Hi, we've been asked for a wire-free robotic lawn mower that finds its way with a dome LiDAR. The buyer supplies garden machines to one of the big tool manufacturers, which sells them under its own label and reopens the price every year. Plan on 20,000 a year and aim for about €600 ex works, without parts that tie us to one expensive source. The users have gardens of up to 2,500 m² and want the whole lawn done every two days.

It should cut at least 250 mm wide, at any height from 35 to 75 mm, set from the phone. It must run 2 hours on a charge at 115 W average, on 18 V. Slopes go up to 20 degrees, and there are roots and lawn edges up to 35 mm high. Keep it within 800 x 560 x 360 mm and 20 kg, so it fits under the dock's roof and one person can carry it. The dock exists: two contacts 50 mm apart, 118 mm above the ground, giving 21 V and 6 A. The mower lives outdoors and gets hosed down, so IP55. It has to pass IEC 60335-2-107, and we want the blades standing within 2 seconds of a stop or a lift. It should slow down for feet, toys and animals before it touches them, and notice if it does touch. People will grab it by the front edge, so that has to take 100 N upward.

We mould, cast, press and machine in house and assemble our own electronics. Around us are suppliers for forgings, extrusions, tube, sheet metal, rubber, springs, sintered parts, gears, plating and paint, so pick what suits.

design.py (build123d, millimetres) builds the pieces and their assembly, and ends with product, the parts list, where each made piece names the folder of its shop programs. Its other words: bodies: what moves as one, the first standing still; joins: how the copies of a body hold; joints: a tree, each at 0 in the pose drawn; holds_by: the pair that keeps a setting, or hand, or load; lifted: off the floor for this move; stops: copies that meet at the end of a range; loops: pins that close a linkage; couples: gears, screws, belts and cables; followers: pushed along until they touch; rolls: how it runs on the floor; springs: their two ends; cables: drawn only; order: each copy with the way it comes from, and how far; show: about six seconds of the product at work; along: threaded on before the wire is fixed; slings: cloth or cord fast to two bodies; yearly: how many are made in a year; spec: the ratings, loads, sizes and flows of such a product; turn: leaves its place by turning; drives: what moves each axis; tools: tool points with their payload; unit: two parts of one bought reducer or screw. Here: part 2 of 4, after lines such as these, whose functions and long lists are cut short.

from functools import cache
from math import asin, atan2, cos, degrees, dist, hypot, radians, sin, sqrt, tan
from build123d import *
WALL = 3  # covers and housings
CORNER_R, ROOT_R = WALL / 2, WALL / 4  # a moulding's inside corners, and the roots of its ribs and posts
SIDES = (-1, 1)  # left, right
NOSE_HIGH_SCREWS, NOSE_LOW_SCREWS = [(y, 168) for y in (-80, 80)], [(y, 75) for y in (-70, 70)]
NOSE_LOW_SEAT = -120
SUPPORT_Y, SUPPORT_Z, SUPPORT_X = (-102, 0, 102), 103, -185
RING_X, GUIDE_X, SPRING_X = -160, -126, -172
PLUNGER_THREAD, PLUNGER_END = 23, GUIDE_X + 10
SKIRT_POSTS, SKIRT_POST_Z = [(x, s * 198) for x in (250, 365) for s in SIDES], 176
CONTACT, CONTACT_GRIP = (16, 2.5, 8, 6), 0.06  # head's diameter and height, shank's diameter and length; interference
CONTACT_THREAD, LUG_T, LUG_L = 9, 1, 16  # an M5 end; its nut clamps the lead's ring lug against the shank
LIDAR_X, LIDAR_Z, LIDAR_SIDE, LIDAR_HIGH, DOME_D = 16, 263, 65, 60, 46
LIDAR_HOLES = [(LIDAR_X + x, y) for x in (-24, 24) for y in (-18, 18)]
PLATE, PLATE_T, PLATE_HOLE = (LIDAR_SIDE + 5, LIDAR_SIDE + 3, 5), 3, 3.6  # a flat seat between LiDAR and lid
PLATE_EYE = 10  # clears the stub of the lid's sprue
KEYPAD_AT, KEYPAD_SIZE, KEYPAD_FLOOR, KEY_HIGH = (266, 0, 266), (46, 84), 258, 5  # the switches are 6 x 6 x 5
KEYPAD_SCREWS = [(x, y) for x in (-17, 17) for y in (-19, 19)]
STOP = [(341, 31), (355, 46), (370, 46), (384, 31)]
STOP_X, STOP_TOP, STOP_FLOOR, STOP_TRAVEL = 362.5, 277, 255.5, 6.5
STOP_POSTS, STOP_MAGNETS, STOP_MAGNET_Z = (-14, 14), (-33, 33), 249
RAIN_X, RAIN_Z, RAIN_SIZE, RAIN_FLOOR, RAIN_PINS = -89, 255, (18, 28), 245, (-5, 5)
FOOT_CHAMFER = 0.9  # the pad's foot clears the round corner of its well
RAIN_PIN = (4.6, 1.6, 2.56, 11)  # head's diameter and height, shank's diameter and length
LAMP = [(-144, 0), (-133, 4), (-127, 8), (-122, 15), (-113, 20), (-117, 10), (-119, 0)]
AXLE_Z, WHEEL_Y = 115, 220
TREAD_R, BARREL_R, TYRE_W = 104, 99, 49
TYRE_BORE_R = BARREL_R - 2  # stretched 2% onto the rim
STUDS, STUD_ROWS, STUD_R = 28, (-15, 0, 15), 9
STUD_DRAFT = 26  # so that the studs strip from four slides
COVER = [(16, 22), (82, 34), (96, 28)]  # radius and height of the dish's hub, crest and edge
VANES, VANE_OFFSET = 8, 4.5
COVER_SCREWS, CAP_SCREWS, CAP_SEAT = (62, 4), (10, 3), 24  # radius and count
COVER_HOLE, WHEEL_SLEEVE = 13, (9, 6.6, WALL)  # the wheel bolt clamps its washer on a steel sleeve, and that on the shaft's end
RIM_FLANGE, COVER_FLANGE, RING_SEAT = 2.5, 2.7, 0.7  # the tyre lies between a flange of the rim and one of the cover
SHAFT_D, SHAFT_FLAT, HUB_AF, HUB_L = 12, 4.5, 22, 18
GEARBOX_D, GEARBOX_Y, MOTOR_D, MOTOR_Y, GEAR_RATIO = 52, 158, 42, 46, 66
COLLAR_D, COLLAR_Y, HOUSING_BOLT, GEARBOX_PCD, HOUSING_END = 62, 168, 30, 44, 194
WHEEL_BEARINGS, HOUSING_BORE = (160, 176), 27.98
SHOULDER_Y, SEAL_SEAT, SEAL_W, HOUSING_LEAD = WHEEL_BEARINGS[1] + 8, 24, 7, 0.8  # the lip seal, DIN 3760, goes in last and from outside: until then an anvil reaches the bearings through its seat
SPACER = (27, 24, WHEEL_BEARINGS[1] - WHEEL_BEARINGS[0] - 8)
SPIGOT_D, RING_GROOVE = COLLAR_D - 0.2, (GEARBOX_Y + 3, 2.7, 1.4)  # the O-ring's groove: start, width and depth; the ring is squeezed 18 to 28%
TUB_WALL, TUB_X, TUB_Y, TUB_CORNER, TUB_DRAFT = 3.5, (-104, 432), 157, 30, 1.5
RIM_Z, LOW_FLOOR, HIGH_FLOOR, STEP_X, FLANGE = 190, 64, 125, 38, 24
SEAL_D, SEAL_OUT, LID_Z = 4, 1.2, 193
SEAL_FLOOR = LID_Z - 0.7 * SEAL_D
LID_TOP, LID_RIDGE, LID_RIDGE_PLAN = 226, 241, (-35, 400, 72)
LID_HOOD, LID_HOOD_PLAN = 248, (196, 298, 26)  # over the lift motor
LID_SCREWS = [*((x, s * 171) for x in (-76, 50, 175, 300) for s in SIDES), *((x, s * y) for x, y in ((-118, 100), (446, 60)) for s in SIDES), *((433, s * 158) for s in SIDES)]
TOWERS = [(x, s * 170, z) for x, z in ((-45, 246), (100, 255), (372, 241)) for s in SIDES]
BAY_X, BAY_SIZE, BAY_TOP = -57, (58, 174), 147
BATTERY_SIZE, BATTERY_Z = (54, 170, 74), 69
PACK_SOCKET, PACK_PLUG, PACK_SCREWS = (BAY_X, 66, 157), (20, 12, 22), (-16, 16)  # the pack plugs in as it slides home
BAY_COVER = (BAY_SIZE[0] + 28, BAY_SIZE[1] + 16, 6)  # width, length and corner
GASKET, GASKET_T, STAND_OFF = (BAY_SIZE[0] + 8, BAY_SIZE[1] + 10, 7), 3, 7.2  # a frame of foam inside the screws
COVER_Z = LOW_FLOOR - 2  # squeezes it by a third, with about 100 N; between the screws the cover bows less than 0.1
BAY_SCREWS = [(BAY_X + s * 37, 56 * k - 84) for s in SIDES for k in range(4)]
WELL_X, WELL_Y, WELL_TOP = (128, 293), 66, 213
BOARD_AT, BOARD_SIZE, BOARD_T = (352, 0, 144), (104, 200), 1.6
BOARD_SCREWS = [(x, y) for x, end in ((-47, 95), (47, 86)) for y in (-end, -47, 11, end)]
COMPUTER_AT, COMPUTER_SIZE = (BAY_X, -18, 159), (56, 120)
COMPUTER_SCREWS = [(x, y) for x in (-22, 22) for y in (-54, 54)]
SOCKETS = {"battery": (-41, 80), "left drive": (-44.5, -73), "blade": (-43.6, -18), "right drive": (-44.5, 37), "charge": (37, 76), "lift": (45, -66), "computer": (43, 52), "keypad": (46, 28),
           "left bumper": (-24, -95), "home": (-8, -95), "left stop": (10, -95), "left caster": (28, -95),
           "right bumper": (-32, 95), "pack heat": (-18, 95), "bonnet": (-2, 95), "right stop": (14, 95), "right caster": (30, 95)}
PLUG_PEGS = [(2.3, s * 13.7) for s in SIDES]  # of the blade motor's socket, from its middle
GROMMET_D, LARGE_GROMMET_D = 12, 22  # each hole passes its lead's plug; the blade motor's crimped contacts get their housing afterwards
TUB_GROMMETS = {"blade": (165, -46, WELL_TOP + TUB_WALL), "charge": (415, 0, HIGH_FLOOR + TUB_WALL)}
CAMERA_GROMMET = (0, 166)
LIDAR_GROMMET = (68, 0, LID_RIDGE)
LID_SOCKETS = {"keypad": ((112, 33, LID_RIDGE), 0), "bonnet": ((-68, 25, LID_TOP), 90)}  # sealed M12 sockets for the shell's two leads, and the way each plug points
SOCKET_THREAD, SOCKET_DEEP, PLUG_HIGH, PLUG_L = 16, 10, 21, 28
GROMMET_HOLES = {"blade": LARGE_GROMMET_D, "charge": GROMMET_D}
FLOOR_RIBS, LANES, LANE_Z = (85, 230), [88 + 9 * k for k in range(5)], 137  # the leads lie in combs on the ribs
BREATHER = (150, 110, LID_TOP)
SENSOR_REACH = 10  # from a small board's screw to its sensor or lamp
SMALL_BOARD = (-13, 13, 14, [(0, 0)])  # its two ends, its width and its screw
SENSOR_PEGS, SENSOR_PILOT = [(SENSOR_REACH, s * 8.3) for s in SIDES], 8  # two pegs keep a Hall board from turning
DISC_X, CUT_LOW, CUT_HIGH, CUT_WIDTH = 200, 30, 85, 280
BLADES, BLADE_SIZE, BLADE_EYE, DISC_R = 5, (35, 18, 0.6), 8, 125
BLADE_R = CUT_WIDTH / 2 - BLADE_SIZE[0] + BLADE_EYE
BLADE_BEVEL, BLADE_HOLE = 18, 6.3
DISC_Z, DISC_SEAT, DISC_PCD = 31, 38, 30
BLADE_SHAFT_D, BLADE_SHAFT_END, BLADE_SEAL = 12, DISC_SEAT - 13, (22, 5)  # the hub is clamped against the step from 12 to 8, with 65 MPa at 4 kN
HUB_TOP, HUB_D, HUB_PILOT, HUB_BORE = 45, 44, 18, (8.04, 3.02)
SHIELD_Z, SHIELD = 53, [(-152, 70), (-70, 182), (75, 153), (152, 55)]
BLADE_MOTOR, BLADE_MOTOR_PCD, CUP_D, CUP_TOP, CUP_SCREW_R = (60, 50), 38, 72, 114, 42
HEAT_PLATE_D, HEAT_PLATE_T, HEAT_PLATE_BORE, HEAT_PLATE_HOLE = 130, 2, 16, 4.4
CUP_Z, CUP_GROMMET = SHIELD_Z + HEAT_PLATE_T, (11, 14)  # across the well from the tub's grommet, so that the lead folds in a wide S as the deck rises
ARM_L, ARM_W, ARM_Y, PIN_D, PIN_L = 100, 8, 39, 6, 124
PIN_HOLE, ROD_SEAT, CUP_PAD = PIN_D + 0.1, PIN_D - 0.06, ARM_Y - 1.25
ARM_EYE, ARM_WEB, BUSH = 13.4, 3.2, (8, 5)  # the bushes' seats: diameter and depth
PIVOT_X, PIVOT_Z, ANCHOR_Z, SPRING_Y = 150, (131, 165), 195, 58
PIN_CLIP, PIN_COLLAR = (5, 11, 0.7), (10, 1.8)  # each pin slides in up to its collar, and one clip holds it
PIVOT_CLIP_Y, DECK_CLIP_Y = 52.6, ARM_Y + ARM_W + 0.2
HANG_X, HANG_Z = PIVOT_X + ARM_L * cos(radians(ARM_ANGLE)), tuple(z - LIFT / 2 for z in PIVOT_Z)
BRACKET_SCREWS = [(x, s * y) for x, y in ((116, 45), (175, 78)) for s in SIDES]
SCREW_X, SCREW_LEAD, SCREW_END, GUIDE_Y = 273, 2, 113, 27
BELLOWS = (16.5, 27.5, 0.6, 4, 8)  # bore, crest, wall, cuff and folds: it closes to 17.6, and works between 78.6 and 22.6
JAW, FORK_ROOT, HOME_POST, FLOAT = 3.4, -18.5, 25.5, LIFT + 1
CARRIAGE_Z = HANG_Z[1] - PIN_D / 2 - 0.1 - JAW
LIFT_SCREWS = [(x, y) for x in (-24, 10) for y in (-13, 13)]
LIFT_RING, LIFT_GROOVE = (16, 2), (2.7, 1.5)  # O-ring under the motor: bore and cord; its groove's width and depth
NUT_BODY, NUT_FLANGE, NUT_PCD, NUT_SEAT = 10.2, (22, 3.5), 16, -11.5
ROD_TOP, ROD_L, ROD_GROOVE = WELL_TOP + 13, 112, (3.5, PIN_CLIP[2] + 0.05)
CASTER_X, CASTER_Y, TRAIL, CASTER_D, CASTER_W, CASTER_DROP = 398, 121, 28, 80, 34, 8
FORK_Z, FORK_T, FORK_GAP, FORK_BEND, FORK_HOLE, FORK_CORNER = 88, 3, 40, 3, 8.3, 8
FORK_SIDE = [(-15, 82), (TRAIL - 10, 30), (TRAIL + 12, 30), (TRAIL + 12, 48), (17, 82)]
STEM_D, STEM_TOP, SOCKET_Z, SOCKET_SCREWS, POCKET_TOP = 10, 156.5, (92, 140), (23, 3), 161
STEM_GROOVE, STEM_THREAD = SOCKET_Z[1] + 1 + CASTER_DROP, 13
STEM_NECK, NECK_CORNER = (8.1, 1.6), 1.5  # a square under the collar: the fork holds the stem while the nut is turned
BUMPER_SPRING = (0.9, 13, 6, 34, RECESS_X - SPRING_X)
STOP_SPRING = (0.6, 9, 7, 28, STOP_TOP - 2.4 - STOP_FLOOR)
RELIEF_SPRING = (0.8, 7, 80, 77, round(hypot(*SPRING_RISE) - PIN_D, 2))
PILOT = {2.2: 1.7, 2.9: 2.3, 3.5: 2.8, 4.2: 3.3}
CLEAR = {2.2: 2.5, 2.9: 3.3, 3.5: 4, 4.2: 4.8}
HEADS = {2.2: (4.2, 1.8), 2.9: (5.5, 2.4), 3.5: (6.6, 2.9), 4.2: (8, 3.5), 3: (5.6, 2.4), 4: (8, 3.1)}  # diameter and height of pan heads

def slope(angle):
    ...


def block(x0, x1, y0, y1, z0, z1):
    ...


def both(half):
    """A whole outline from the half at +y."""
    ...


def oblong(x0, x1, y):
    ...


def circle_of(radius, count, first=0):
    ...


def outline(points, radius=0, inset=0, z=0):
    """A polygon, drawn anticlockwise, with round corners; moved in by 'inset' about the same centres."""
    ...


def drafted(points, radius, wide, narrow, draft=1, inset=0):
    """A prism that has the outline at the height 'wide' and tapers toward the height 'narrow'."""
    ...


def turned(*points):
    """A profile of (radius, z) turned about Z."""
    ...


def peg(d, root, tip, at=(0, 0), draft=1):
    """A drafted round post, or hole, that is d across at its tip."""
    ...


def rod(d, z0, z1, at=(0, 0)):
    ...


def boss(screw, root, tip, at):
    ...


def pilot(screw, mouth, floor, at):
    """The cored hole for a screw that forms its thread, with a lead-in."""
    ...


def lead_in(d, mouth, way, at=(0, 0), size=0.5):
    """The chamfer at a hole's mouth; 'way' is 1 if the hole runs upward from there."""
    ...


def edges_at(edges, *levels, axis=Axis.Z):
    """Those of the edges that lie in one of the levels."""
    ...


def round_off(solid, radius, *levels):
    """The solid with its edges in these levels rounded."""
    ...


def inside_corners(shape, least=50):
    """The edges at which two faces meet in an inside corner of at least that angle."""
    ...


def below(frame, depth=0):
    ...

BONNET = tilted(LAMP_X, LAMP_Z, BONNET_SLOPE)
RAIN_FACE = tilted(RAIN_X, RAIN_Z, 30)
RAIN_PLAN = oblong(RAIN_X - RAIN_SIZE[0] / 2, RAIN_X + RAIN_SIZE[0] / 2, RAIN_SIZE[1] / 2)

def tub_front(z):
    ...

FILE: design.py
def make_stop_key():
    plan, hem, shoulder = both(STOP), STOP_FLOOR + STOP_TRAVEL, STOP_TOP - 6
    with BuildPart() as key:
        add(drafted(plan, 0, hem, shoulder, 1, 0.3))
        add(drafted(plan, 0, shoulder, STOP_TOP, 40, 0.3 + (shoulder - hem) * slope(1)))
        add([drafted(plan, 0, hem - 1, shoulder - 1, 1, 2.5), drafted(plan, 0, shoulder - 1, STOP_TOP - 2.4, 40, 2.5 + (shoulder - hem) * slope(1))], mode=Mode.SUBTRACT)
        fillet(inside_corners(key.part, 30), 1.2)
        # posts, loose enough in the shell to let it rock, and magnet stems
        add([peg(6.2, STOP_TOP - 2, STOP_FLOOR - WALL, (STOP_X, y)) for y in STOP_POSTS] + [peg(9, STOP_TOP - 2, STOP_MAGNET_Z, (STOP_X, y)) for y in STOP_MAGNETS])
        fillet(inside_corners(key.part), 0.5)
        add([pilot(2.9, STOP_FLOOR - WALL, STOP_TOP - 5, (STOP_X, y)) for y in STOP_POSTS], mode=Mode.SUBTRACT)
        add([solid for y in STOP_MAGNETS for solid in (peg(6.1, STOP_MAGNET_Z, STOP_MAGNET_Z + 3, (STOP_X, y)), peg(4.2, STOP_MAGNET_Z, STOP_TOP - 2.4, (STOP_X, y)))], mode=Mode.SUBTRACT)
    return key.part


def make_rain_pad():
    island = oblong(RAIN_X - 4, RAIN_X + 4, 9.5)
    with BuildPart() as pad:
        add([drafted(RAIN_PLAN, 7, RAIN_FLOOR + FOOT_CHAMFER, z, draft, -0.2) for z, draft in ((RAIN_FLOOR, 45), (270, 1))])
        add(below(RAIN_FACE), mode=Mode.INTERSECT)
        add(drafted(RAIN_PLAN, 7, 264, 246, 3, 1) - drafted(island, 3.5, 246, 264, 3, -0.5) - below(RAIN_FACE, 1.2), mode=Mode.SUBTRACT)
        add(drafted(RAIN_PLAN, 7, RAIN_FLOOR - 1, 270, 1, 1.8) & below(RAIN_FACE, 3), mode=Mode.SUBTRACT)
        add([peg(5, RAIN_Z - 1, RAIN_FLOOR + 3, (RAIN_X, y)) & below(RAIN_FACE, 2) for y in RAIN_PINS])
        add([solid for y in RAIN_PINS for solid in (peg(5.2, 265, RAIN_Z - 1.5, (RAIN_X, y), 3), rod(2.5, RAIN_FLOOR, 265, (RAIN_X, y)))], mode=Mode.SUBTRACT)
    return pad.part


def make_lamp_lens():
    """The window of the status lamp."""
    with BuildPart() as lens:
        add(drafted(both(LAMP), 0.8, 212, 250, 0))
        add(below(BONNET, -0.2), mode=Mode.INTERSECT)
        add(below(BONNET, 1.8), mode=Mode.SUBTRACT)
    return lens.part


def make_tyre():
    half = TYRE_W / 2
    stud = Plane.YZ * drafted(circle_of(STUD_R, 6, 30), 0, TREAD_R - 1, AXLE_Z, STUD_DRAFT)
    with BuildPart() as tyre:
        with BuildSketch(Plane.XZ):
            Polygon((TYRE_BORE_R + 0.8, -half), (TREAD_R, -half), (TREAD_R, half), (TYRE_BORE_R - 0.5, half), (TYRE_BORE_R, 1.5 - half), align=None)
        revolve(axis=Axis.Z)
        add([Rot(0, 0, (k + row % 2 / 2) * 360 / STUDS) * Pos(0, 0, z) * stud for row, z in enumerate(STUD_ROWS) for k in range(STUDS)])
        add(tyre_keys(TYRE_BORE_R), mode=Mode.SUBTRACT)
    return tyre.part


def tyre_keys(radius):
    """Ribs on the rim that carry the torque into the tyre."""
    return [peg(3, -TYRE_W / 2, TYRE_W / 2 - 6, at, 0.55) for at in circle_of(radius - 0.4, 7)]


def make_rim():
    half, lip = TYRE_W / 2, TYRE_W / 2 + RIM_FLANGE
    with BuildPart() as rim:
        with BuildSketch(Plane.XZ):
            Polygon((0, 0), (BARREL_R - 3.6, 0), (BARREL_R - 3, -lip), (TREAD_R - 0.08, -lip), (TREAD_R, -half), (BARREL_R, -half), (BARREL_R - 0.5, half - 2), (BARREL_R - 1.5, half),
                    (BARREL_R - 3.3, half), (BARREL_R - 3.6, WALL), (0, WALL), align=None)
        revolve(axis=Axis.Z)
        # hub socket, spokes and posts
        add(drafted(circle_of((HUB_AF + 7) / sqrt(3), 6), 2, 0, -HUB_L))
        add([Rot(0, 0, 15 + 30 * k) * drafted(oblong(HUB_AF / 2 + 2, BARREL_R - 2, 1.3), 0, 0, -15, 0.8) for k in range(12)])
        add([peg(12, WALL - 1, 12, at) for at in circle_of(*COVER_SCREWS)])
        fillet(inside_corners(rim.part).filter_by_position(Axis.Z, -HUB_L, WALL), CORNER_R)
        fillet(inside_corners(rim.part).filter_by_position(Axis.Z, -lip, -HUB_L), ROOT_R)
        add(tyre_keys(BARREL_R))
        add([drafted(circle_of(HUB_AF / sqrt(3), 6), 0, -HUB_L, 0, 0.55, -0.08), rod(WHEEL_SLEEVE[0] - 0.06, -1, WALL + 1)], mode=Mode.SUBTRACT)
        add([solid for at in circle_of(*COVER_SCREWS) for solid in (peg(7.4, -1, 9, at), rod(CLEAR[3.5], 8, 13, at))], mode=Mode.SUBTRACT)
    return rim.part


def cover_body(down=0, inset=0):
    """The dish with its swept vanes, as one solid."""
    (r0, z0), (r1, z1), (r2, z2) = COVER
    sections = []
    for turn, deep, lean in ((0, 5, 45), (18, 2.2, 0), (35, -0.2, 0)):
        a, b = (Vector(sqrt(r * r - VANE_OFFSET ** 2), VANE_OFFSET, z + 0.4 - down) for r, z in ((r0 + 1, z0 + (z1 - z0) / (r1 - r0)), (r1, z1)))
        way = Vector(0, sin(radians(lean)), -cos(radians(lean)))
        bow = Edge.make_spline([a, a + (b - a) * 0.45 + way * (deep + 0.4), b], parameters=[0, 0.45, 1])
        sections.append(Rot(0, 0, turn) * Wire([bow, *(Edge.make_line(p, q) for p, q in ((b, b - way * 3), (b - way * 3, a - way * 3), (a - way * 3, a)))]))
    scoop = Solid.make_loft(sections)
    dish = turned((0, z0 - down), (r0, z0 - down), (r1, z1 - down), (r2 - inset, z2 - down + inset * (z1 - z2) / (r2 - r1)), (r2 - inset + 0.1, z2 - 2.5 - down), (r2 - inset + 0.2, -down), (0, -down))
    return dish.cut(*(Rot(0, 0, 360 * k / VANES) * scoop for k in range(VANES)))


def make_wheel_cover():
    """Its flange lies on the rim's barrel, and keeps the tyre on."""
    hem, face, edge = TYRE_W / 2, TYRE_W / 2 + COVER_FLANGE, COVER[2][0]
    with BuildPart() as room:
        add(cover_body(2.8, 2.2))
        add([boss(3.5, 40, 12, at) for at in circle_of(*COVER_SCREWS)] + [boss(2.2, 30, 13, at) for at in circle_of(*CAP_SCREWS, 45)], mode=Mode.SUBTRACT)
    with BuildPart() as cover:
        add(cover_body())
        add(turned((COVER[1][0] + 4, -5), (110, -5), (110, hem), (COVER[1][0] + 4, hem)), mode=Mode.SUBTRACT)
        add(turned((edge - 1, hem), (TREAD_R, hem), (TREAD_R - 0.08, face), (BARREL_R + 0.05, face), (BARREL_R, face - RING_SEAT), (edge - 1, face - RING_SEAT)))
        add(room.part, mode=Mode.SUBTRACT)
        # pockets for the stubs of the ring's and the cap's gates
        add([drafted(oblong(r - 2.7, r - 0.1, half), 0.5, z, z - 0.6, 10) for (r, z), half in (((BARREL_R, face - RING_SEAT), 3), (COVER[0], 1.6))], mode=Mode.SUBTRACT)
        add([peg(2, face + 1, face - 1.5, at) for at in circle_of((BARREL_R + TREAD_R) / 2, 4, 5)], mode=Mode.SUBTRACT)
        add([pilot(3.5, 12, 26.5, at) for at in circle_of(*COVER_SCREWS)] + [pilot(2.2, COVER[0][1], 14.5, at) for at in circle_of(*CAP_SCREWS, 45)], mode=Mode.SUBTRACT)
        add(rod(COVER_HOLE, 10, 30), mode=Mode.SUBTRACT)
    return cover.part


def make_wheel_ring():
    """The bead in the groove round the cover's dish."""
    r0, r1, z = COVER[2][0] + 0.1, BARREL_R - 0.1, TYRE_W / 2 + COVER_FLANGE - RING_SEAT
    with BuildPart() as ring:
        with BuildSketch(Plane.XZ):
            with BuildLine():
                Polyline((r0, z + 1), (r0, z), (r1, z), (r1, z + 1))
                ThreePointArc((r1, z + 1), ((r0 + r1) / 2, z + 1.9), (r0, z + 1))
            make_face()
        revolve(axis=Axis.Z)
    return ring.part


def make_hub_cap():
    r, z = COVER[0]
    with BuildPart() as cap:
        with BuildSketch(Plane.XZ):
            with BuildLine():
                Spline((r, z), (r - 2.5, z + 5), (6, z + 10), (0, z + 12))
                Polyline((0, z + 12), (0, z + 9.5), (4.5, z + 8), (r - 4.5, z + 3.5), (r - 2.5, z), (r, z))
            make_face()
        revolve(axis=Axis.Z)
        add([(peg(8, z + 12, z, at) & turned((0, z), (r - 1, z), (r - 3.5, z + 4.5), (5, z + 9.5), (0, z + 10))) for at in circle_of(*CAP_SCREWS, 45)])
        add([solid for at in circle_of(*CAP_SCREWS, 45) for solid in (peg(5, z + 14, CAP_SEAT, at, 2), rod(CLEAR[2.2], z - 1, z + 3, at))], mode=Mode.SUBTRACT)
    return cap.part


TUB_PLAN = oblong(*TUB_X, TUB_Y)
BAY_PLAN = oblong(BAY_X - BAY_SIZE[0] / 2, BAY_X + BAY_SIZE[0] / 2, BAY_SIZE[1] / 2)
WELL_PLAN = oblong(*WELL_X, WELL_Y)
CASTERS = [(CASTER_X, s * CASTER_Y) for s in SIDES]
HOUSING_BOLTS = [(x, y) for x in (-HOUSING_BOLT, HOUSING_BOLT) for y in (-HOUSING_BOLT, HOUSING_BOLT)]
HEAT_PLATE_HOLES = [*circle_of(BLADE_MOTOR_PCD / 2, 4, 45), *circle_of(CUP_SCREW_R, 4)]
AXLES = [Rot(0, 0, turn) * Plane.XZ.location * Pos(0, AXLE_Z) for turn in (0, 180)]  # left, right; z points outward
# The screws of the Hall boards, which read their magnets through the sealed wall. A 6 x 3 magnet, north pole toward the wall, turns its sensor on within 8.3 mm
# and off beyond 12.3: a caster's goes from 7.3 to 15.3 mm, the stop key's from 13.3 to 6.8, the carriage's comes to 7.3. The bumper's 8 x 3 trips at 11.4, and goes from 18.5 to 8.5.
TUB_SENSORS = [*((x - SENSOR_REACH, y, POCKET_TOP + TUB_WALL) for x, y in CASTERS), (SCREW_X - SENSOR_REACH, -GUIDE_Y, WELL_TOP + TUB_WALL)]
LID_SENSORS = [(STOP_X - SENSOR_REACH, y, LID_RIDGE - WALL) for y in STOP_MAGNETS]
BUMPER_SENSORS = [(-84.5, y, SUPPORT_Z - 2) for y in SUPPORT_Y[::2]]


def socket_screws(x, y):
    return [(x + dx, y + dy) for dx, dy in circle_of(*SOCKET_SCREWS, -90 if y > 0 else 90)]


def sensor_seat(x, y, z, way=1):
    """Two pegs on the side of a wall that a Hall board lies on, and the boss for its screw on the other."""
    return [boss(2.9, z - way, z - way * (SENSOR_PILOT + 2), (x, y)), *(peg(2.3, z - way, z + 2.5 * way, (x + u, y + v)) for u, v in SENSOR_PEGS)]


def tub_body(inset=0):
    """The tub's outer form, or the room in it."""
    body = drafted(TUB_PLAN, TUB_CORNER, LID_Z + inset, LOW_FLOOR + inset, TUB_DRAFT, inset - (LID_Z + inset - RIM_Z) * slope(TUB_DRAFT))
    step = [(STEP_X - 3 - inset, 0), (500, 0), (500, HIGH_FLOOR + inset), (STEP_X - inset, HIGH_FLOOR + inset)]
    return body - Plane.XZ * drafted(step, 4 + inset, -200, 200, 0)


def tub_pockets(wall=0):
    """The battery bay, the deck's well and the casters' pockets, which open downward."""
    low, high = LOW_FLOOR - 1 + wall, HIGH_FLOOR - 1 + wall
    bay, well = drafted(BAY_PLAN, 3, low, BAY_TOP + wall, 1, -wall), drafted(WELL_PLAN, 10, high, WELL_TOP + wall, 1.2, -wall)
    pockets = [peg(20 + 2 * wall, high, POCKET_TOP + wall, at) for at in CASTERS]
    return [round_off(bay, 1.2 + wall, BAY_TOP + wall), round_off(well, CORNER_R + wall, WELL_TOP + wall), *(round_off(pocket, CORNER_R, POCKET_TOP + wall) for pocket in pockets)]


def collar_bore():
    """Centres a drive unit's spigot; its mouth leads the O-ring in."""
    r, inner, lead = SPIGOT_D / 2, TUB_Y - 8, COLLAR_Y - 2
    wide = r + (lead - inner) * slope(0.55)
    return turned((0, inner), (r, inner), (wide, lead), (wide + 3 * slope(20), lead + 3), (0, lead + 3))

def make_tub():
    floor, deck, under = LOW_FLOOR + TUB_WALL, HIGH_FLOOR + TUB_WALL, RIM_Z - TUB_WALL
    board_posts = [(BOARD_AT[0] + x, y) for x, y in BOARD_SCREWS]
    computer_posts = [(COMPUTER_AT[0] + x, COMPUTER_AT[1] + y) for x, y in COMPUTER_SCREWS]
    high_screws = [*BRACKET_SCREWS, *(p for at in CASTERS for p in socket_screws(*at))]
    from_below = [*((at, LOW_FLOOR) for at in BAY_SCREWS), *((at, HIGH_FLOOR) for at in high_screws)]
    pack_x, pack_y, pack_z = PACK_SOCKET
    pack_posts = [(pack_x + x, pack_y) for x in PACK_SCREWS]
    teeth = [*(y - 4.5 for y in LANES), LANES[-1] + 4.5, *(4.5 - y for y in LANES[:4])]
    with BuildPart() as room:
        add(tub_body(TUB_WALL))
        add(tub_pockets(TUB_WALL), mode=Mode.SUBTRACT)
        fillet(edges_at(room.edges(), floor, deck), CORNER_R)
        # posts and bosses
        add([*(boss(2.9, deck - 1, BOARD_AT[2], at) for at in board_posts), *(boss(2.9, BAY_TOP + 2, COMPUTER_AT[2], at) for at in computer_posts)], mode=Mode.SUBTRACT)
        add([*(boss(2.9, BAY_TOP + 2, pack_z, at) for at in pack_posts), *(boss(4.2, deck - 1.5, HIGH_FLOOR + 16, at) for at in high_screws)], mode=Mode.SUBTRACT)
        add([Pos(at) * drafted(oblong(-5.5, 5.5, 4), 1, floor - 1.5, LOW_FLOOR + 16) for at in BAY_SCREWS], mode=Mode.SUBTRACT)
        for x, y, z in BUMPER_SENSORS:
            add([boss(2.9, floor - 1, z, (x, y)), *(Pos(0, y + v * 1.04) * drafted(oblong(TUB_X[0], x - 9, 1.5), 0, floor - 1, z + 3, 0.6) for _, v in SENSOR_PEGS)], mode=Mode.SUBTRACT)
        # ribs across the floors, and combs for the leads
        add([peg(3.6, deck - 1, LANE_Z + 7, (x, y)) for x in FLOOR_RIBS for y in teeth], mode=Mode.SUBTRACT)
        add([drafted(oblong(x - 1.3, x + 1.3, 160), 0, deck - 1, deck + 5) for x in FLOOR_RIBS] + [Pos(0, y) * drafted(oblong(-26, STEP_X, 1.3), 0, floor - 1, floor + 9) for y in (-75, 0, 75)], mode=Mode.SUBTRACT)
    with BuildPart() as tub:
        add(tub_body())
        # the deck's well stands above the rim, with a post for the guide rod
        add([tub_pockets(TUB_WALL)[1], peg(11, WELL_TOP + 2, WELL_TOP + 16, (SCREW_X, GUIDE_Y))])
        # flange with the seal's groove, and ears for the skirt
        add(Solid.make_loft([outline(TUB_PLAN, TUB_CORNER, inset, z) for inset, z in ((-FLANGE, RIM_Z), (0.1 - FLANGE, under), (1, under - 0.4))], ruled=True))
        fillet(inside_corners(tub.part).filter_by_position(Axis.Z, under - 1, under), CORNER_R)
        add([drafted([(x + dx, y * k) for dx, k in ((-14, 0.85), (14, 0.85), (8, 1.04), (-8, 1.04))][::1 if y > 0 else -1], 5, RIM_Z, under - 0.5, 2) for x, y in SKIRT_POSTS])
        add(drafted(TUB_PLAN, TUB_CORNER, RIM_Z - 1, LID_Z, 2, -SEAL_OUT - 4.7))
        add([solid for at in LID_SCREWS for solid in (boss(4.2, RIM_Z - 1, LID_Z, at), boss(4.2, under + 1, LID_Z - 17, at))] + [boss(4.2, under + 1, SKIRT_POST_Z, at) for at in SKIRT_POSTS])
        # collars and bosses for the drive units, and bosses for the nose
        add([axle * solid for axle in AXLES for solid in (peg(COLLAR_D + 6.5, TUB_Y - 4, COLLAR_Y), *(boss(4.2, TUB_Y - 4, COLLAR_Y, at) for at in HOUSING_BOLTS))])
        fillet(inside_corners(tub.part).filter_by_position(Axis.Z, LOW_FLOOR, AXLE_Z + COLLAR_D), CORNER_R)
        add([Plane.YZ * boss(4.2, tub_front(z) + 1, NOSE_LOW_SEAT + WALL, (y, z)) for y, z in NOSE_LOW_SCREWS])
        add([Plane.YZ * peg(12, tub_front(z) + 1, tub_front(z) - 1, (y, z)) for y, z in NOSE_HIGH_SCREWS])
        add([room.part, *tub_pockets()], mode=Mode.SUBTRACT)
        fillet(edges_at(inside_corners(tub.part), deck), ROOT_R)
        add(drafted(TUB_PLAN, TUB_CORNER, LID_Z + 1, SEAL_FLOOR, 2, -SEAL_OUT - 2.6) - drafted(TUB_PLAN, TUB_CORNER, RIM_Z, LID_Z + 1, 2, 2.4 - SEAL_OUT), mode=Mode.SUBTRACT)
        add([peg(17, WELL_TOP + 1, WELL_TOP - BELLOWS[3], (SCREW_X, 0)), *(solid for at in TUB_SENSORS for solid in sensor_seat(*at))])
        add(Pos(SCREW_X, 0, WELL_TOP + TUB_WALL - LIFT_GROOVE[1]) * make_tube(LIFT_RING[0] + 2 * LIFT_GROOVE[0], LIFT_RING[0], 2), mode=Mode.SUBTRACT)
        # holes along the pull
        add([*(pilot(4.2, LID_Z, LID_Z - 15, at) for at in LID_SCREWS), *(pilot(4.2, SKIRT_POST_Z, RIM_Z + 1, at) for at in SKIRT_POSTS), *(pilot(4.2, z, z + 13.5, at) for at, z in from_below)], mode=Mode.SUBTRACT)
        add([*(pilot(2.9, BOARD_AT[2], deck + 1, at) for at in board_posts), *(pilot(2.9, COMPUTER_AT[2], COMPUTER_AT[2] - 9.5, at) for at in computer_posts)], mode=Mode.SUBTRACT)
        add([*(pilot(2.9, z, z - SENSOR_PILOT, (x, y)) for x, y, z in (*TUB_SENSORS, *BUMPER_SENSORS)), *(peg(3, LOW_FLOOR - 1, z - 11, (x, y)) for x, y, z in BUMPER_SENSORS)], mode=Mode.SUBTRACT)
        add([*(pilot(2.9, pack_z, pack_z - SENSOR_PILOT, at) for at in pack_posts), Pos(pack_x, pack_y) * drafted(oblong(-PACK_PLUG[0] / 2, PACK_PLUG[0] / 2, PACK_PLUG[1] / 2), 1, BAY_TOP + 5, BAY_TOP - 1, 1, -0.4)], mode=Mode.SUBTRACT)
        add([*(rod(10.5, under - 1, RIM_Z + 1, at) for at in TOWERS), *(peg(GROMMET_HOLES[name], z - 5, z + 1, (x, y), 0.6) for name, (x, y, z) in TUB_GROMMETS.items())], mode=Mode.SUBTRACT)
        add([rod(ROD_SEAT, WELL_TOP - 1, ROD_TOP, (SCREW_X, GUIDE_Y)), lead_in(ROD_SEAT, WELL_TOP, 1, (SCREW_X, GUIDE_Y)), peg(13, WELL_TOP - 6, WELL_TOP + 5, (SCREW_X, 0)), *(peg(3.4, WELL_TOP - 1, WELL_TOP + 5, (SCREW_X + x, y)) for x, y in LIFT_SCREWS)], mode=Mode.SUBTRACT)
        # holes from the sides and the front
        add([axle * solid for axle in AXLES for solid in (collar_bore(), *(pilot(4.2, COLLAR_Y, COLLAR_Y - 13.5, at) for at in HOUSING_BOLTS))], mode=Mode.SUBTRACT)
        add([Plane.YZ * pilot(4.2, NOSE_LOW_SEAT + WALL, NOSE_LOW_SEAT + 17.5, at) for at in NOSE_LOW_SCREWS], mode=Mode.SUBTRACT)
        add([Plane.YZ * peg(d, TUB_X[0] - 3, TUB_X[0] + 6, at) for d, at in ((GROMMET_D, CAMERA_GROMMET), *((CLEAR[4.2], at) for at in NOSE_HIGH_SCREWS))], mode=Mode.SUBTRACT)
    return tub.part


def lid_body(inset=0):
    """The lid's tiers, or the room under them."""
    tiers = [drafted(TUB_PLAN, TUB_CORNER, LID_Z + 1 - inset, LID_TOP - inset, 4, 3 + inset), drafted(oblong(*LID_RIDGE_PLAN), 15, LID_TOP - 4, LID_RIDGE - inset, 6, inset),
             drafted(oblong(LIDAR_X - 36, LIDAR_X + 36, 35), 6, LID_RIDGE - 4, LIDAR_Z - 3 - inset, 2, inset), drafted(oblong(*LID_HOOD_PLAN), 8, LID_RIDGE - 4, LID_HOOD - inset, 6, inset)]
    first, *others = (round_off(tier, CORNER_R + WALL - inset, z - inset) for tier, z in zip(tiers, (LID_TOP, LID_RIDGE, LIDAR_Z - 3, LID_HOOD)))
    body = first.fuse(*others)
    return body.fillet(CORNER_R + inset, inside_corners(body))


def lid_towers(inset=0):
    """The posts that carry the shell, or the wells in them."""
    return [peg(15 - 1.7 * inset, LID_Z + 1 - inset, z - inset, (x, y)) for x, y, z in TOWERS]


def make_lid():
    with BuildPart() as lid:
        add(drafted(TUB_PLAN, TUB_CORNER, LID_Z, LID_Z + WALL, 2, 3 - FLANGE))
        add([peg(21, LID_Z + WALL, LID_Z, at, -2) for at in TOWERS])  # the flange swells round each tower
        add([lid_body(), *lid_towers()])
        fillet(edges_at(inside_corners(lid.part), LID_Z + WALL), CORNER_R)
        add([lid_body(WALL), *lid_towers(WALL)], mode=Mode.SUBTRACT)
        add([solid for at in LID_SENSORS for solid in sensor_seat(*at, -1)])
        add([pilot(2.9, z, z + SENSOR_PILOT, (x, y)) for x, y, z in LID_SENSORS], mode=Mode.SUBTRACT)
        add([*(rod(CLEAR[4.2], LID_Z - 1, LID_Z + 4, at) for at in LID_SCREWS), *(rod(CLEAR[4.2], z - 4, z + 1, (x, y)) for x, y, z in TOWERS)], mode=Mode.SUBTRACT)
        add([*(rod(3.4, LIDAR_Z - 8, LIDAR_Z, at) for at in LIDAR_HOLES), rod(GROMMET_D, LID_TOP - 4, LID_TOP + 1, BREATHER)], mode=Mode.SUBTRACT)
        add([rod(d, z - 4, z + 1, (x, y)) for d, (x, y, z) in ((LARGE_GROMMET_D, LIDAR_GROMMET), *((SOCKET_THREAD + 0.2, at) for at, _ in LID_SOCKETS.values()))], mode=Mode.SUBTRACT)
    return lid.part


def make_lid_seal():
    """Silicone foam cord, as it lies in its groove."""
    path = outline(TUB_PLAN, TUB_CORNER, -SEAL_OUT, SEAL_FLOOR + SEAL_D / 2)
    with BuildPart() as seal:
        with BuildSketch(Plane(path @ 0, z_dir=path % 0)):
            Circle(SEAL_D / 2)
        sweep(path=path)
    return seal.part


def make_lidar_plate():
    with BuildPart() as plate:
        with BuildSketch():
            RectangleRounded(*PLATE)
            with Locations([(x - LIDAR_X, y) for x, y in LIDAR_HOLES]):
                Circle(PLATE_HOLE / 2, mode=Mode.SUBTRACT)
            Circle(PLATE_EYE / 2, mode=Mode.SUBTRACT)
        extrude(amount=PLATE_T)
    return plate.part


def make_battery_gasket():
    with BuildPart() as gasket:
        with BuildSketch():
            RectangleRounded(*GASKET)
            RectangleRounded(*BAY_SIZE, 3, mode=Mode.SUBTRACT)
        extrude(amount=GASKET_T)
    return gasket.part


def make_battery_cover():
    """z = 0 is the face that bears on the gasket; the screws draw its stand-offs against the tub."""
    (w, l, r), top = BAY_COVER, BATTERY_Z - COVER_Z
    with BuildPart() as cover:
        add(drafted(oblong(-w / 2, w / 2, l / 2), r, 0, -WALL, 3))
        plug = oblong(-BAY_SIZE[0] / 2, BAY_SIZE[0] / 2, BAY_SIZE[1] / 2)
        add(drafted(plug, 3, 0, top, 2, 0.4) - drafted(plug, 3, top + 1, 0, 2, 2.4))
        add([Pos(0, y) * drafted(oblong(2 - BAY_SIZE[0] / 2, BAY_SIZE[0] / 2 - 2, 1), 0, 0, top, 1) for y in (-55, 0, 55)])
        add([peg(STAND_OFF, -1, LOW_FLOOR - COVER_Z, (x - BAY_X, y)) for x, y in BAY_SCREWS])
        with Locations([(x - BAY_X, y) for x, y in BAY_SCREWS]):
            Hole(CLEAR[4.2] / 2)
    return cover.part


def make_bearing_housing(stock=0):
    """Carries a gearbox and the two bearings of its shaft; 'stock' leaves metal on the turned faces."""
    spigot, bore, seat, shoulder, (start, wide, deep) = SPIGOT_D / 2 + stock, HOUSING_BORE / 2 - stock, SEAL_SEAT / 2 - stock, SHOULDER_Y - stock, RING_GROOVE
    groove = [] if stock else [(spigot, start), (spigot - deep, start), (spigot - deep, start + wide), (spigot, start + wide)]
    lead, face = 0.1 if stock else HOUSING_LEAD, GEARBOX_Y - stock
    mouth = [(seat - stock / 2, HOUSING_END)] if stock else [(seat + lead, HOUSING_END), (seat, HOUSING_END - lead)]
    with BuildPart() as housing:
        with BuildSketch(Plane.XZ):
            Polygon((bore + lead + stock / 2, face), (spigot - lead, face), (spigot, face + lead), *groove, (spigot + stock / 2, COLLAR_Y), (spigot - 0.5, COLLAR_Y + 4), (27, COLLAR_Y + 4), (26.4, GEARBOX_Y + 4),
                    (17.9, GEARBOX_Y + 4), (17, HOUSING_END), *mouth, (seat + stock / 2, shoulder), (bore - stock * 0.5, shoulder), (bore + stock / 2, face + lead), align=None)
        revolve(axis=Axis.Z)
        add(drafted(oblong(-HOUSING_BOLT - 6, HOUSING_BOLT + 6, HOUSING_BOLT + 6), 6, COLLAR_Y, COLLAR_Y + 4, 3) - rod(58, 0, 300))
        add([Rot(0, 0, 90 * k) * drafted(oblong(17, 28, 1.4), 0, GEARBOX_Y + 3, COLLAR_Y + 3, 2) for k in range(4)])
        add([peg(4.5, GEARBOX_Y - 1, GEARBOX_Y + 5, at, 2) for at in circle_of(GEARBOX_PCD / 2, 4, 45)] + [peg(CLEAR[4.2], COLLAR_Y - 1, COLLAR_Y + 5, at, 2) for at in HOUSING_BOLTS], mode=Mode.SUBTRACT)
    return housing.part


def d_section(d, flat):
    """A round with one flat, which looks along +x."""
    y = sqrt(d * d / 4 - flat * flat)
    return Face(Wire([Edge.make_three_point_arc((flat, y), (-d / 2, 0), (flat, -y)), Edge.make_line((flat, -y), (flat, y))]))


def make_wheel_hub():
    with BuildPart() as hub:
        with BuildSketch():
            RegularPolygon(HUB_AF / 2, 6, major_radius=False)
            fillet(vertices(), 1)
            add(d_section(SHAFT_D + 0.06, SHAFT_FLAT + 0.03), mode=Mode.SUBTRACT)
        extrude(amount=-HUB_L)
    return hub.part


def bracket_holes(s):
    """The three holes of one cheek, each with a lead-in from outside."""
    r, cheek = PIN_HOLE / 2, ARM_Y + ARM_W + 1
    hole = turned((0, cheek - 2), (r, cheek - 2), (r, cheek + 3.2), (r + 1.5, cheek + 4.7), (r + 1.5, 70), (0, 70))
    return [Pos(PIVOT_X, 0, z) * Rot(-90 * s, 0, 0) * hole for z in (*PIVOT_Z, ANCHOR_Z)]


def make_deck_bracket():
    low, cheek = HIGH_FLOOR - 4, ARM_Y + ARM_W + 1
    plan = both([(107, 56), (165, 86), (186, 86), (186, cheek + 0.4), (WELL_X[0] + 10, cheek + 0.4), (WELL_X[0] + 10, 0)])
    side = [(WELL_X[0] + 5, HIGH_FLOOR - 1), (PIVOT_X + 22, HIGH_FLOOR - 1), (PIVOT_X + 9, ANCHOR_Z + 7), (PIVOT_X - 9, ANCHOR_Z + 7)]
    with BuildPart() as bracket:
        add(drafted([p for p in plan if p[1]], 3, HIGH_FLOOR, low, 3))
        for s in SIDES:
            plate = Plane.YZ * drafted([(s * y, z) for y, z in ((cheek + 0.1, low), (cheek + 4.4, low), (cheek + 3.7, ANCHOR_Z + 8), (cheek + 0.85, ANCHOR_Z + 8))][::s], 0, 100, 200, 0)
            add(plate & Plane.XZ * drafted(side, 0, -80, 80, 0))
        add(drafted(oblong(WELL_X[0] + 7, WELL_X[0] + 10, cheek + 2), 0, low + 1, HIGH_FLOOR + 22, 0.6))
        add([pin for s in SIDES for pin in bracket_holes(s)], mode=Mode.SUBTRACT)
        add([rod(CLEAR[4.2], low - 1, HIGH_FLOOR + 1, at) for at in BRACKET_SCREWS], mode=Mode.SUBTRACT)
    return bracket.part


def arm_holes(s):
    """One side's holes: a bush's seat with half of the tube's bore, and the eye for the deck's pin."""
    (d, deep), end, r = BUSH, ARM_Y + ARM_W, PIN_HOLE / 2
    bore = turned((0, 0), (d / 2 - 0.6, 0), (d / 2 - 0.15, end - deep), (d / 2, end - deep), (d / 2, end - 0.4), (d / 2 + 0.4, end), (d / 2 + 0.4, end + 1), (0, end + 1))
    eye = turned((0, ARM_Y - 1), (r, ARM_Y - 1), (r, end - 0.6), (r + 0.6, end), (r + 0.6, end + 1), (0, end + 1))
    return [Rot(-90 * s, 0, 0) * bore, Pos(ARM_L, 0) * Rot(-90 * s, 0, 0) * eye]


def make_deck_arm():
    """A left and a right arm of cross section, on one tube that keeps the deck from rolling. The pivot is the y axis."""
    r, middle, end = ARM_EYE / 2, ARM_Y + ARM_W / 2, ARM_Y + ARM_W
    with BuildPart() as arm:
        for s in SIDES:
            for wide, high in ((ARM_WEB + 0.2, ARM_EYE - 1), (ARM_W - 0.8, ARM_WEB)):
                section = [(0, -wide / 2), (high / 2, high * slope(1.5) / 2 - wide / 2), (high / 2, wide / 2 - high * slope(1.5) / 2), (0, wide / 2)]
                with BuildSketch(Plane((0, s * middle, 0), x_dir=(0, 0, -1), z_dir=(1, 0, 0))):
                    Polygon(*section, *((-u, v) for u, v in section[2:0:-1]), align=None)
                extrude(amount=ARM_L)
            add(Pos(ARM_L, 0) * Rot(-90 * s, 0, 0) * turned((0, ARM_Y - 0.15), (r, ARM_Y + 0.2), (r, end), (0, end)))
        add(Plane.XZ * rod(ARM_EYE, -end, end))
        add([hole for s in SIDES for hole in arm_holes(s)], mode=Mode.SUBTRACT)
    return arm.part


def make_motor_cup():
    """A bell over the blade motor, with the cheeks that the arms hold; its axis is the disc's."""
    r, hang, inner, web = CUP_D / 2, HANG_X - DISC_X, ARM_Y - 5.7, CUP_TOP - 7
    screws = circle_of(CUP_SCREW_R, 4)
    side = [(22.5, CUP_Z + 1), (hang + 10, CUP_Z + 1), (hang + 8, HANG_Z[1] + 7.5), (hang - 9, HANG_Z[1] + 7.5), (23.6, CUP_TOP - 2)]
    with BuildPart() as cup:
        add(round_off(peg(CUP_D - 2, CUP_Z, CUP_TOP), CORNER_R + WALL, CUP_TOP))
        add(drafted([(0, -r - 17), (hang + 14, -ARM_Y - 2), (hang + 11, 0), (hang + 14, ARM_Y + 2), (0, r + 17), (-r - 3, r - 6), (-r - 14, 0), (-r - 3, 6 - r)], 10, CUP_Z, CUP_Z + WALL, 3))
        for s in SIDES:
            plate = Plane.YZ * drafted([(s * y, z) for y, z in ((inner, CUP_Z), (inner + 4.5, CUP_Z), (inner + 3.6, 146), (inner + 0.9, 146))][::s], 0, 0, 100, 0)
            add(plate & Plane.XZ * drafted(side, 0, -80, 80, 0))
        add([Rot(0, 0, s * 55) * drafted(oblong(32.5, 43.5, 1.9), 0, CUP_Z + 1, web) for s in SIDES])
        fillet(inside_corners(cup.part).filter_by_position(Axis.Z, CUP_Z + 1, web - 1), CORNER_R)
        add([Plane.XZ * peg(12, s * (inner + 2), s * CUP_PAD, (hang, z), 10) for z in HANG_Z for s in SIDES])
        add([boss(3.5, CUP_Z + 1, CUP_Z + 13, at) for at in screws])
        add(round_off(peg(CUP_D - 8, CUP_Z - 1, CUP_TOP - WALL), CORNER_R, CUP_TOP - WALL), mode=Mode.SUBTRACT)
        add([*(pilot(3.5, CUP_Z, CUP_Z + 11, at) for at in screws), rod(LARGE_GROMMET_D, CUP_TOP - 4, CUP_TOP + 1, CUP_GROMMET)], mode=Mode.SUBTRACT)
        add([Plane.XZ * rod(BUSH[0], -60, 60, (hang, z)) for z in HANG_Z], mode=Mode.SUBTRACT)
    return cup.part


def make_heat_plate():
    """Spreads the blade motor's heat over the shield, which the disc's wind cools."""
    with BuildPart() as plate:
        with BuildSketch():
            Circle(HEAT_PLATE_D / 2)
            Circle(HEAT_PLATE_BORE / 2, mode=Mode.SUBTRACT)
            with Locations(HEAT_PLATE_HOLES):
                Circle(HEAT_PLATE_HOLE / 2, mode=Mode.SUBTRACT)
        extrude(amount=HEAT_PLATE_T)
    return plate.part


def make_deck_shield():
    """The pan over the disc: its wall reaches 8 below the blades at the sides and the rear, and the grass enters through a comb. Its axis is the disc's."""
    plan, under, skid, sill = both(SHIELD), SHIELD_Z - WALL, CUT_LOW - 8, CUT_LOW + 10
    with BuildPart() as shield:
        add(round_off(drafted(plan, 20, skid, SHIELD_Z, 3), CORNER_R + WALL, SHIELD_Z))
        add(round_off(drafted(plan, 20, skid - 1, under, 3, WALL), CORNER_R, under), mode=Mode.SUBTRACT)
        add(Plane.YZ * drafted([(-125, skid - 1), (125, skid - 1), (100, sill), (-100, sill)], 0, -200, 0, 0), mode=Mode.SUBTRACT)
        # the seal's boss, the labyrinth, ribs and the comb
        add([peg(BLADE_SEAL[0] + 6, under + 1, under - 4), peg(53, under + 1, under - 6) - peg(48.5, under - 7, under + 1)])
        add([Rot(0, 0, 22.5 + 45 * k) * drafted(oblong(25.4, 142, 1.1), 0.9, under + 1, under - 4) for k in range(8)])
        fillet(edges_at(inside_corners(shield.part), under), ROOT_R)
        add([Pos(0, 14 * k) * drafted(oblong(SHIELD[0][0] + 2.3, SHIELD[0][0] + 9, 1.2), 0, under + 1, CUT_LOW + 4, 1.5) for k in range(-4, 5)])
        add([peg(BLADE_SEAL[0], SHIELD_Z + 1, SHIELD_Z - BLADE_SEAL[1], draft=0.55), rod(BLADE_SHAFT_D + 2, under - 5, SHIELD_Z)], mode=Mode.SUBTRACT)
        add([peg(d, under - 0.01, SHIELD_Z + 1, at) for d, places in ((4.4, circle_of(BLADE_MOTOR_PCD / 2, 4, 45)), (CLEAR[3.5], circle_of(CUP_SCREW_R, 4))) for at in places], mode=Mode.SUBTRACT)
    return shield.part


def make_disc_hub():
    r = HUB_D / 2
    with BuildPart() as hub:
        with BuildSketch(Plane.XZ):
            Polygon((0, DISC_SEAT - WALL), (HUB_PILOT / 2 - 0.5, DISC_SEAT - WALL), (HUB_PILOT / 2, DISC_SEAT - 2.5), (HUB_PILOT / 2, DISC_SEAT), (r, DISC_SEAT), (r, HUB_TOP), (0, HUB_TOP), align=None)
        revolve(axis=Axis.Z)
        with BuildSketch(Plane.XY.offset(DISC_SEAT - WALL)):
            add(d_section(*HUB_BORE))
        extrude(amount=12, mode=Mode.SUBTRACT)
        with Locations(Plane.XY.offset(HUB_TOP)), PolarLocations(DISC_PCD / 2, 4):
            Hole(2)
    return hub.part


def make_cutting_disc():
    """Flat at the rim, with a ring that meets bumps first and a seat for the hub."""
    skid, top = CUT_LOW - 7, DISC_Z + WALL
    pivots = circle_of(BLADE_R, BLADES)
    with BuildPart() as disc:
        with BuildSketch(Plane.XZ):
            Polygon((HUB_PILOT / 2 + 0.1, DISC_SEAT - WALL), (22, DISC_SEAT - WALL), (29, skid), (38, skid), (80, DISC_Z), (DISC_R, DISC_Z), (DISC_R - 0.3, top + 4), (DISC_R - 2.3, top + 4), (DISC_R - 2.6, top),
                    (80, top), (38, skid + WALL), (30.7, skid + WALL), (23.7, DISC_SEAT), (HUB_PILOT / 2 + 0.1, DISC_SEAT), align=None)
            fillet(vertices().filter_by_position(Axis.X, 20, 35), CORNER_R)
        revolve(axis=Axis.Z)
        add([peg(10, top - 1, DISC_Z + 9, at) for at in pivots])
        add([Rot(0, 0, 360 * k / BLADES) * drafted(oblong(26, BLADE_R - 4, 1), 0, skid + 1, top + 3, 1) - turned((0, 0), (130, 0), (130, DISC_Z + 1), (80, DISC_Z + 1), (38, skid + 1.5), (30, skid + 1.5), (23, DISC_SEAT - 1), (0, DISC_SEAT - 1)) for k in range(BLADES)])
        add([*(rod(5, DISC_Z, DISC_Z + 7, at) for at in pivots), *(rod(4.4, DISC_SEAT - 4, DISC_SEAT + 1, at) for at in circle_of(DISC_PCD / 2, 4))], mode=Mode.SUBTRACT)
    return disc.part


def make_blade():
    """Its eye is at the origin; both long edges cut."""
    length, width, t = BLADE_SIZE
    with BuildPart() as blade:
        with BuildSketch():
            with Locations((length / 2 - BLADE_EYE, 0)):
                RectangleRounded(length, width, 0.5)
            Circle(BLADE_HOLE / 2, mode=Mode.SUBTRACT)
        extrude(amount=t)
        for s in SIDES:
            split(bisect_by=Plane((0, s * width / 2, 0), z_dir=(0, s * sin(radians(BLADE_BEVEL)), cos(radians(BLADE_BEVEL)))), keep=Keep.BOTTOM)
    return blade.part


def make_lift_carriage():
    """Holds the lead screw's nut and the home magnet; z = 0 is the face that the shoe lies on."""
    with BuildPart() as carriage:
        add(drafted([(-7, -GUIDE_Y - 7), (7, -GUIDE_Y - 7), (13, 0), (7, GUIDE_Y + 7), (-7, GUIDE_Y + 7), (-13, 0)], 5, 0, -3.5, 2))
        add([peg(14.5, -3, NUT_SEAT), peg(11, -3, -12, (0, GUIDE_Y)), peg(9.5, -1, HOME_POST, (0, -GUIDE_Y)), *(boss(2.9, -3, NUT_SEAT, at) for at in circle_of(NUT_PCD / 2, 2))])
        add(drafted(oblong(-1.2, 1.2, GUIDE_Y - 4), 0, -3, -10, 1))
        add([peg(NUT_BODY + 0.1, NUT_SEAT - 1, 1, draft=0.55), peg(PIN_D + 0.15, 1, -12.5, (0, GUIDE_Y), 0.55), *(pilot(2.9, NUT_SEAT, NUT_SEAT + 8, at) for at in circle_of(NUT_PCD / 2, 2))], mode=Mode.SUBTRACT)
        add([rod(6.1, HOME_POST - 3, HOME_POST, (0, -GUIDE_Y)), peg(4, -11, HOME_POST - 5.5, (0, -GUIDE_Y)), lead_in(PIN_D + 0.4, 0, -1, (0, GUIDE_Y), 1)], mode=Mode.SUBTRACT)
    return carriage.part


def make_lift_shoe():
    """Its fork holds the deck's upper pin. It only lies on the carriage, so the deck can ride up over a bump."""
    tip, slot, collar, post = HANG_X - SCREW_X - 7, PIN_D + 0.1, JAW + BELLOWS[3], WELL_TOP - FLOAT - CARRIAGE_Z
    with BuildPart() as shoe:
        add(drafted([(-17, -11), (11, -11), (11, 12), (7, GUIDE_Y + 7), (-7, GUIDE_Y + 7), (-17, 11)], 4, 0, JAW, 2))
        add(drafted(oblong(tip, FORK_ROOT + 3.6, 9), 1, 0, 2 * JAW + slot, 1))
        add([peg(17, 1, collar), peg(11, 1, post, (0, GUIDE_Y))])
        add(Plane.YZ * drafted([(y, JAW + 0.05 + z) for y, z in ((-15, 0), (15, 0), (15, slot), (-15, slot))], 0, FORK_ROOT, tip - 1, -0.55), mode=Mode.SUBTRACT)
        add([peg(8.3, collar + 1, -1), lead_in(8.6, collar, -1, size=1), peg(PIN_D + 0.15, post + 1, -1, (0, GUIDE_Y), 0.55), lead_in(PIN_D + 0.6, post, -1, (0, GUIDE_Y), 0.8)], mode=Mode.SUBTRACT)
    return shoe.part


def make_grooved_pin(length, grooves, collar=None):
    """Each groove is (z, width), and as deep as the clips need; a collar bears at the height given."""
    with BuildPart() as pin:
        Cylinder(PIN_D / 2, length, align=(Align.CENTER, Align.CENTER, Align.MIN))
        chamfer(edges().filter_by(GeomType.CIRCLE), 0.5)
        if collar:
            add(rod(PIN_COLLAR[0], collar - PIN_COLLAR[1], collar))
        add([Pos(0, 0, z) * make_tube(PIN_D + 1, PIN_CLIP[0], width) for z, width in grooves], mode=Mode.SUBTRACT)
    return pin.part


def linkage_pin(clip_y):
    """Length, grooves and collar: one groove is for the clip, and two for the loops of the relief springs."""
    grooves = [(clip_y + PIN_CLIP[2] / 2, PIN_CLIP[2] + 0.05), *((s * SPRING_Y, 1.2) for s in SIDES)]
    return PIN_L, [(PIN_L / 2 + middle - width / 2, width) for middle, width in grooves], PIN_L / 2 - clip_y


def make_pivot_pin():
    return make_grooved_pin(*linkage_pin(PIVOT_CLIP_Y))


def make_deck_pin():
    return make_grooved_pin(*linkage_pin(DECK_CLIP_Y))


def make_guide_rod():
    """Its upper end is knurled, and a clip at the lower end stops the carriage."""
    return make_grooved_pin(ROD_L, [ROD_GROOVE])


def make_caster_socket():
    low, (bottom, top) = HIGH_FLOOR - 4, SOCKET_Z
    with BuildPart() as socket:
        add(drafted(circle_of(2 * SOCKET_SCREWS[0] - 10, 3), 7, HIGH_FLOOR, low, 3))
        add([peg(17.5, low + 1, bottom), peg(18, HIGH_FLOOR - 1, top)])
        add([Rot(0, 0, 60 + 120 * k) * (Plane.XZ * drafted([(8, bottom + 4), (16, low + 1), (8, low + 1)], 0, -2, 2, 0) & drafted(oblong(0, 30, 1.5), 0, low + 1, bottom, 0.6)) for k in range(3)])
        fillet(inside_corners(socket.part), ROOT_R)
        add([peg(10.8, bottom, HIGH_FLOOR, draft=0.75), peg(10.8, top, HIGH_FLOOR, draft=1.6), rod(12, bottom, bottom + 8.5), rod(12, top - 8.5, top)], mode=Mode.SUBTRACT)
        add([rod(CLEAR[4.2], low - 1, HIGH_FLOOR + 1, at) for at in circle_of(*SOCKET_SCREWS)], mode=Mode.SUBTRACT)
    return socket.part


def make_caster_fork():
    """Its swivel is the z axis, and the floor is at z = 0."""
    half, r = FORK_GAP / 2, FORK_BEND
    with BuildPart() as fork:
        with BuildSketch(Plane.YZ) as section:
            with Locations((0, FORK_Z - 50)):
                RectangleRounded(FORK_GAP + 2 * FORK_T, 100, r + FORK_T)
                RectangleRounded(FORK_GAP, 100 - 2 * FORK_T, r, mode=Mode.SUBTRACT)
        extrude(amount=60, both=True)
        with BuildSketch(Plane.XZ):
            Polygon(*FORK_SIDE, (FORK_SIDE[-1][0], FORK_Z), (FORK_SIDE[0][0], FORK_Z), align=None)
            fillet(vertices().filter_by_position(Axis.Y, 0, 60), FORK_CORNER)
            with Locations((TRAIL, CASTER_D / 2)):
                Circle(FORK_HOLE / 2, mode=Mode.SUBTRACT)
        extrude(amount=half + 10, both=True, mode=Mode.INTERSECT)
        with BuildSketch(Plane.XY.offset(FORK_Z)):
            RectangleRounded(FORK_HOLE, FORK_HOLE, NECK_CORNER)
        extrude(amount=-FORK_T, mode=Mode.SUBTRACT)
    return fork.part


def make_caster_stem():
    r, collar = STEM_D / 2 - 0.04, SOCKET_Z[0] - 1
    with BuildPart() as stem:
        with BuildSketch(Plane.XZ):
            Polygon((0, FORK_Z - STEM_THREAD), (4, FORK_Z - STEM_THREAD), (4, FORK_Z), (8, FORK_Z), (8, collar), (r, collar), (r, STEM_GROOVE), (4, STEM_GROOVE), (4, STEM_GROOVE + 1.05), (r, STEM_GROOVE + 1.05),
                    (r, STEM_TOP - 0.5), (r - 0.5, STEM_TOP), (0, STEM_TOP), align=None)
        revolve(axis=Axis.Z)
        with BuildSketch(Plane.XY.offset(FORK_Z)):
            RectangleRounded(STEM_NECK[0], STEM_NECK[0], NECK_CORNER)
        extrude(amount=-STEM_NECK[1])
    return stem.part

def make_caster_wheel():
    r, half = CASTER_D / 2, CASTER_W / 2
    with BuildPart() as wheel:
        with BuildSketch(Plane.XZ):
            with BuildLine():
                Spline((r, 0), (r - 1.4, half), tangents=((-0.02, 1), (-0.2, 1)))
                Polyline((r - 1.4, half), (r - 3.3, half), (r - 3.5, 1.5), (13.9, 1.5), (13.7, half), (11.4, half), (10.9, half - 0.5), (10.9, half - 7), (10.45, half - 7), (10.25, 0), (r, 0))
            make_face()
            mirror(about=Plane.YZ.rotated((0, 0, 90)))
        revolve(axis=Axis.Z)
        add([Rot(0, 0, 45 * k + 22.5 * (way > 0)) * drafted(oblong(13, r - 2.6, 1), 0, way, way * (half - 4)) for k in range(8) for way in (1, -1)])
    return wheel.part


def make_plunger():
    """z runs from its shoulder toward the tail."""
    groove, end = GUIDE_X - SPRING_X, PLUNGER_END - SPRING_X
    with BuildPart() as plunger:
        with BuildSketch(Plane.XZ):
            Polygon((0, -PLUNGER_THREAD), (2.5, -PLUNGER_THREAD), (2.5, 0), (3.98, 0), (3.98, groove), (3.5, groove), (3.5, groove + 0.95), (3.98, groove + 0.95), (3.98, end - 0.4), (3.58, end), (0, end), align=None)
        revolve(axis=Axis.Z)
    return plunger.part


def stud_profile(head, high, d, length):
    return [(0, -length), (d / 2 - 0.3, -length), (d / 2, 0.5 - length), (d / 2, 0), (head / 2, 0), (head / 2, high - 0.8), (head / 2 - 0.8, high), (0, high)]


def make_stud(*sizes):
    with BuildPart() as stud:
        with BuildSketch(Plane.XZ):
            Polygon(*stud_profile(*sizes), align=None)
        revolve(axis=Axis.Z)
    return stud.part


def make_charging_contact():
    head, high, d, length = CONTACT
    with BuildPart() as contact:
        add(make_stud(head, high, d + CONTACT_GRIP, length))
        add(rod(5, -length - CONTACT_THREAD, -length))
    return contact.part


def make_rain_pin():
    return make_stud(*RAIN_PIN)


def make_board(x0, x1, width, holes):
    with BuildPart() as board:
        with BuildSketch():
            with Locations(((x0 + x1) / 2, 0)):
                RectangleRounded(x1 - x0, width, 2)
            with Locations(holes):
                Circle(1.6, mode=Mode.SUBTRACT)
        extrude(amount=BOARD_T)
    return board.part


def make_control_board():
    with BuildPart() as board:
        add(make_board(-BOARD_SIZE[0] / 2, BOARD_SIZE[0] / 2, BOARD_SIZE[1], BOARD_SCREWS))
        with Locations(SOCKETS["blade"]), Locations(PLUG_PEGS):
            Hole(1.5)
    return board.part


def make_keypad_board():
    return make_board(-KEYPAD_SIZE[0] / 2, KEYPAD_SIZE[0] / 2, KEYPAD_SIZE[1], KEYPAD_SCREWS)


def make_hall_board():
    return make_board(*SMALL_BOARD)


def make_stop_board():
    return make_board(*SMALL_BOARD)


def make_bumper_board():
    return make_board(*SMALL_BOARD)


def make_lamp_board():
    return make_board(*SMALL_BOARD)


def make_tube(outer, inner, length):
    """Spacers, bearing rings, washers, seals, and coil springs as fitted."""
    with BuildPart() as tube:
        with BuildSketch():
            Circle(outer / 2)
            Circle(inner / 2, mode=Mode.SUBTRACT)
        extrude(amount=length)
    return tube.part


def make_spring(wire, outer, coils, free, fitted):
    return make_tube(outer, outer - 2 * wire, fitted)


def make_bumper_spring():
    return make_spring(*BUMPER_SPRING)


def make_stop_spring():
    return make_spring(*STOP_SPRING)


def make_relief_spring():
    return make_spring(*RELIEF_SPRING)


def make_bearing_spacer():
    return make_tube(*SPACER)


# Bought parts


def make_pan_screw(d, length):
    """ISO 7045, or a screw that forms its thread."""
    (head, high), point = HEADS[d], 0.8 * d if d in PILOT else 0.12 * d
    with BuildPart() as screw:
        with BuildSketch(Plane.XZ):
            Polygon((0, -length), (d / 2 - point / (2 if d in PILOT else 1), -length), (d / 2, point - length), (d / 2, 0), (head / 2, 0), (head / 2, high * 0.55), (head * 0.32, high), (0, high), align=None)
        revolve(axis=Axis.Z)
        with BuildSketch(Plane.XY.offset(high)):
            Rectangle(head * 0.5, d * 0.2)
            Rectangle(d * 0.2, head * 0.5)
        extrude(amount=-high * 0.6, mode=Mode.SUBTRACT)
    return screw.part


def make_cap_screw(d, length, head, key):
    """ISO 4762."""
    with BuildPart() as screw:
        add([rod(d, -length, 0), rod(head, 0, d)])
        with BuildSketch(Plane.XY.offset(d)):
            RegularPolygon(key / 2, 6, major_radius=False)
        extrude(amount=-0.55 * d, mode=Mode.SUBTRACT)
    return screw.part


def make_lock_nut(d, across, metal, high):
    """ISO 7040."""
    with BuildPart() as nut:
        with BuildSketch():
            RegularPolygon(across / 2, 6, major_radius=False)
        extrude(amount=metal)
        add(rod(across * 0.9, metal, high))
        Hole(d / 2)
    return nut.part


def make_clip(groove, outer, thick):
    """DIN 6799."""
    with BuildPart() as clip:
        add(make_tube(outer, groove, thick))
        add(block(0, outer, -0.43 * groove, 0.43 * groove, 0, thick), mode=Mode.SUBTRACT)
    return clip.part


def make_bush(outer, inner, length, flange):
    """A plain bush; its flange stands on z = 0."""
    with BuildPart() as bush:
        add(turned((inner / 2, -length), (outer / 2 - 0.3, -length), (outer / 2, 0.5 - length), (outer / 2, 0), (flange / 2, 0), (flange / 2, 1), (inner / 2, 1)))
    return bush.part


def make_insert():
    return turned((2, 0), (2.5, 0), (2.5, -6), (2, -6))


def make_magnet(d):
    return rod(d, 0, 3)
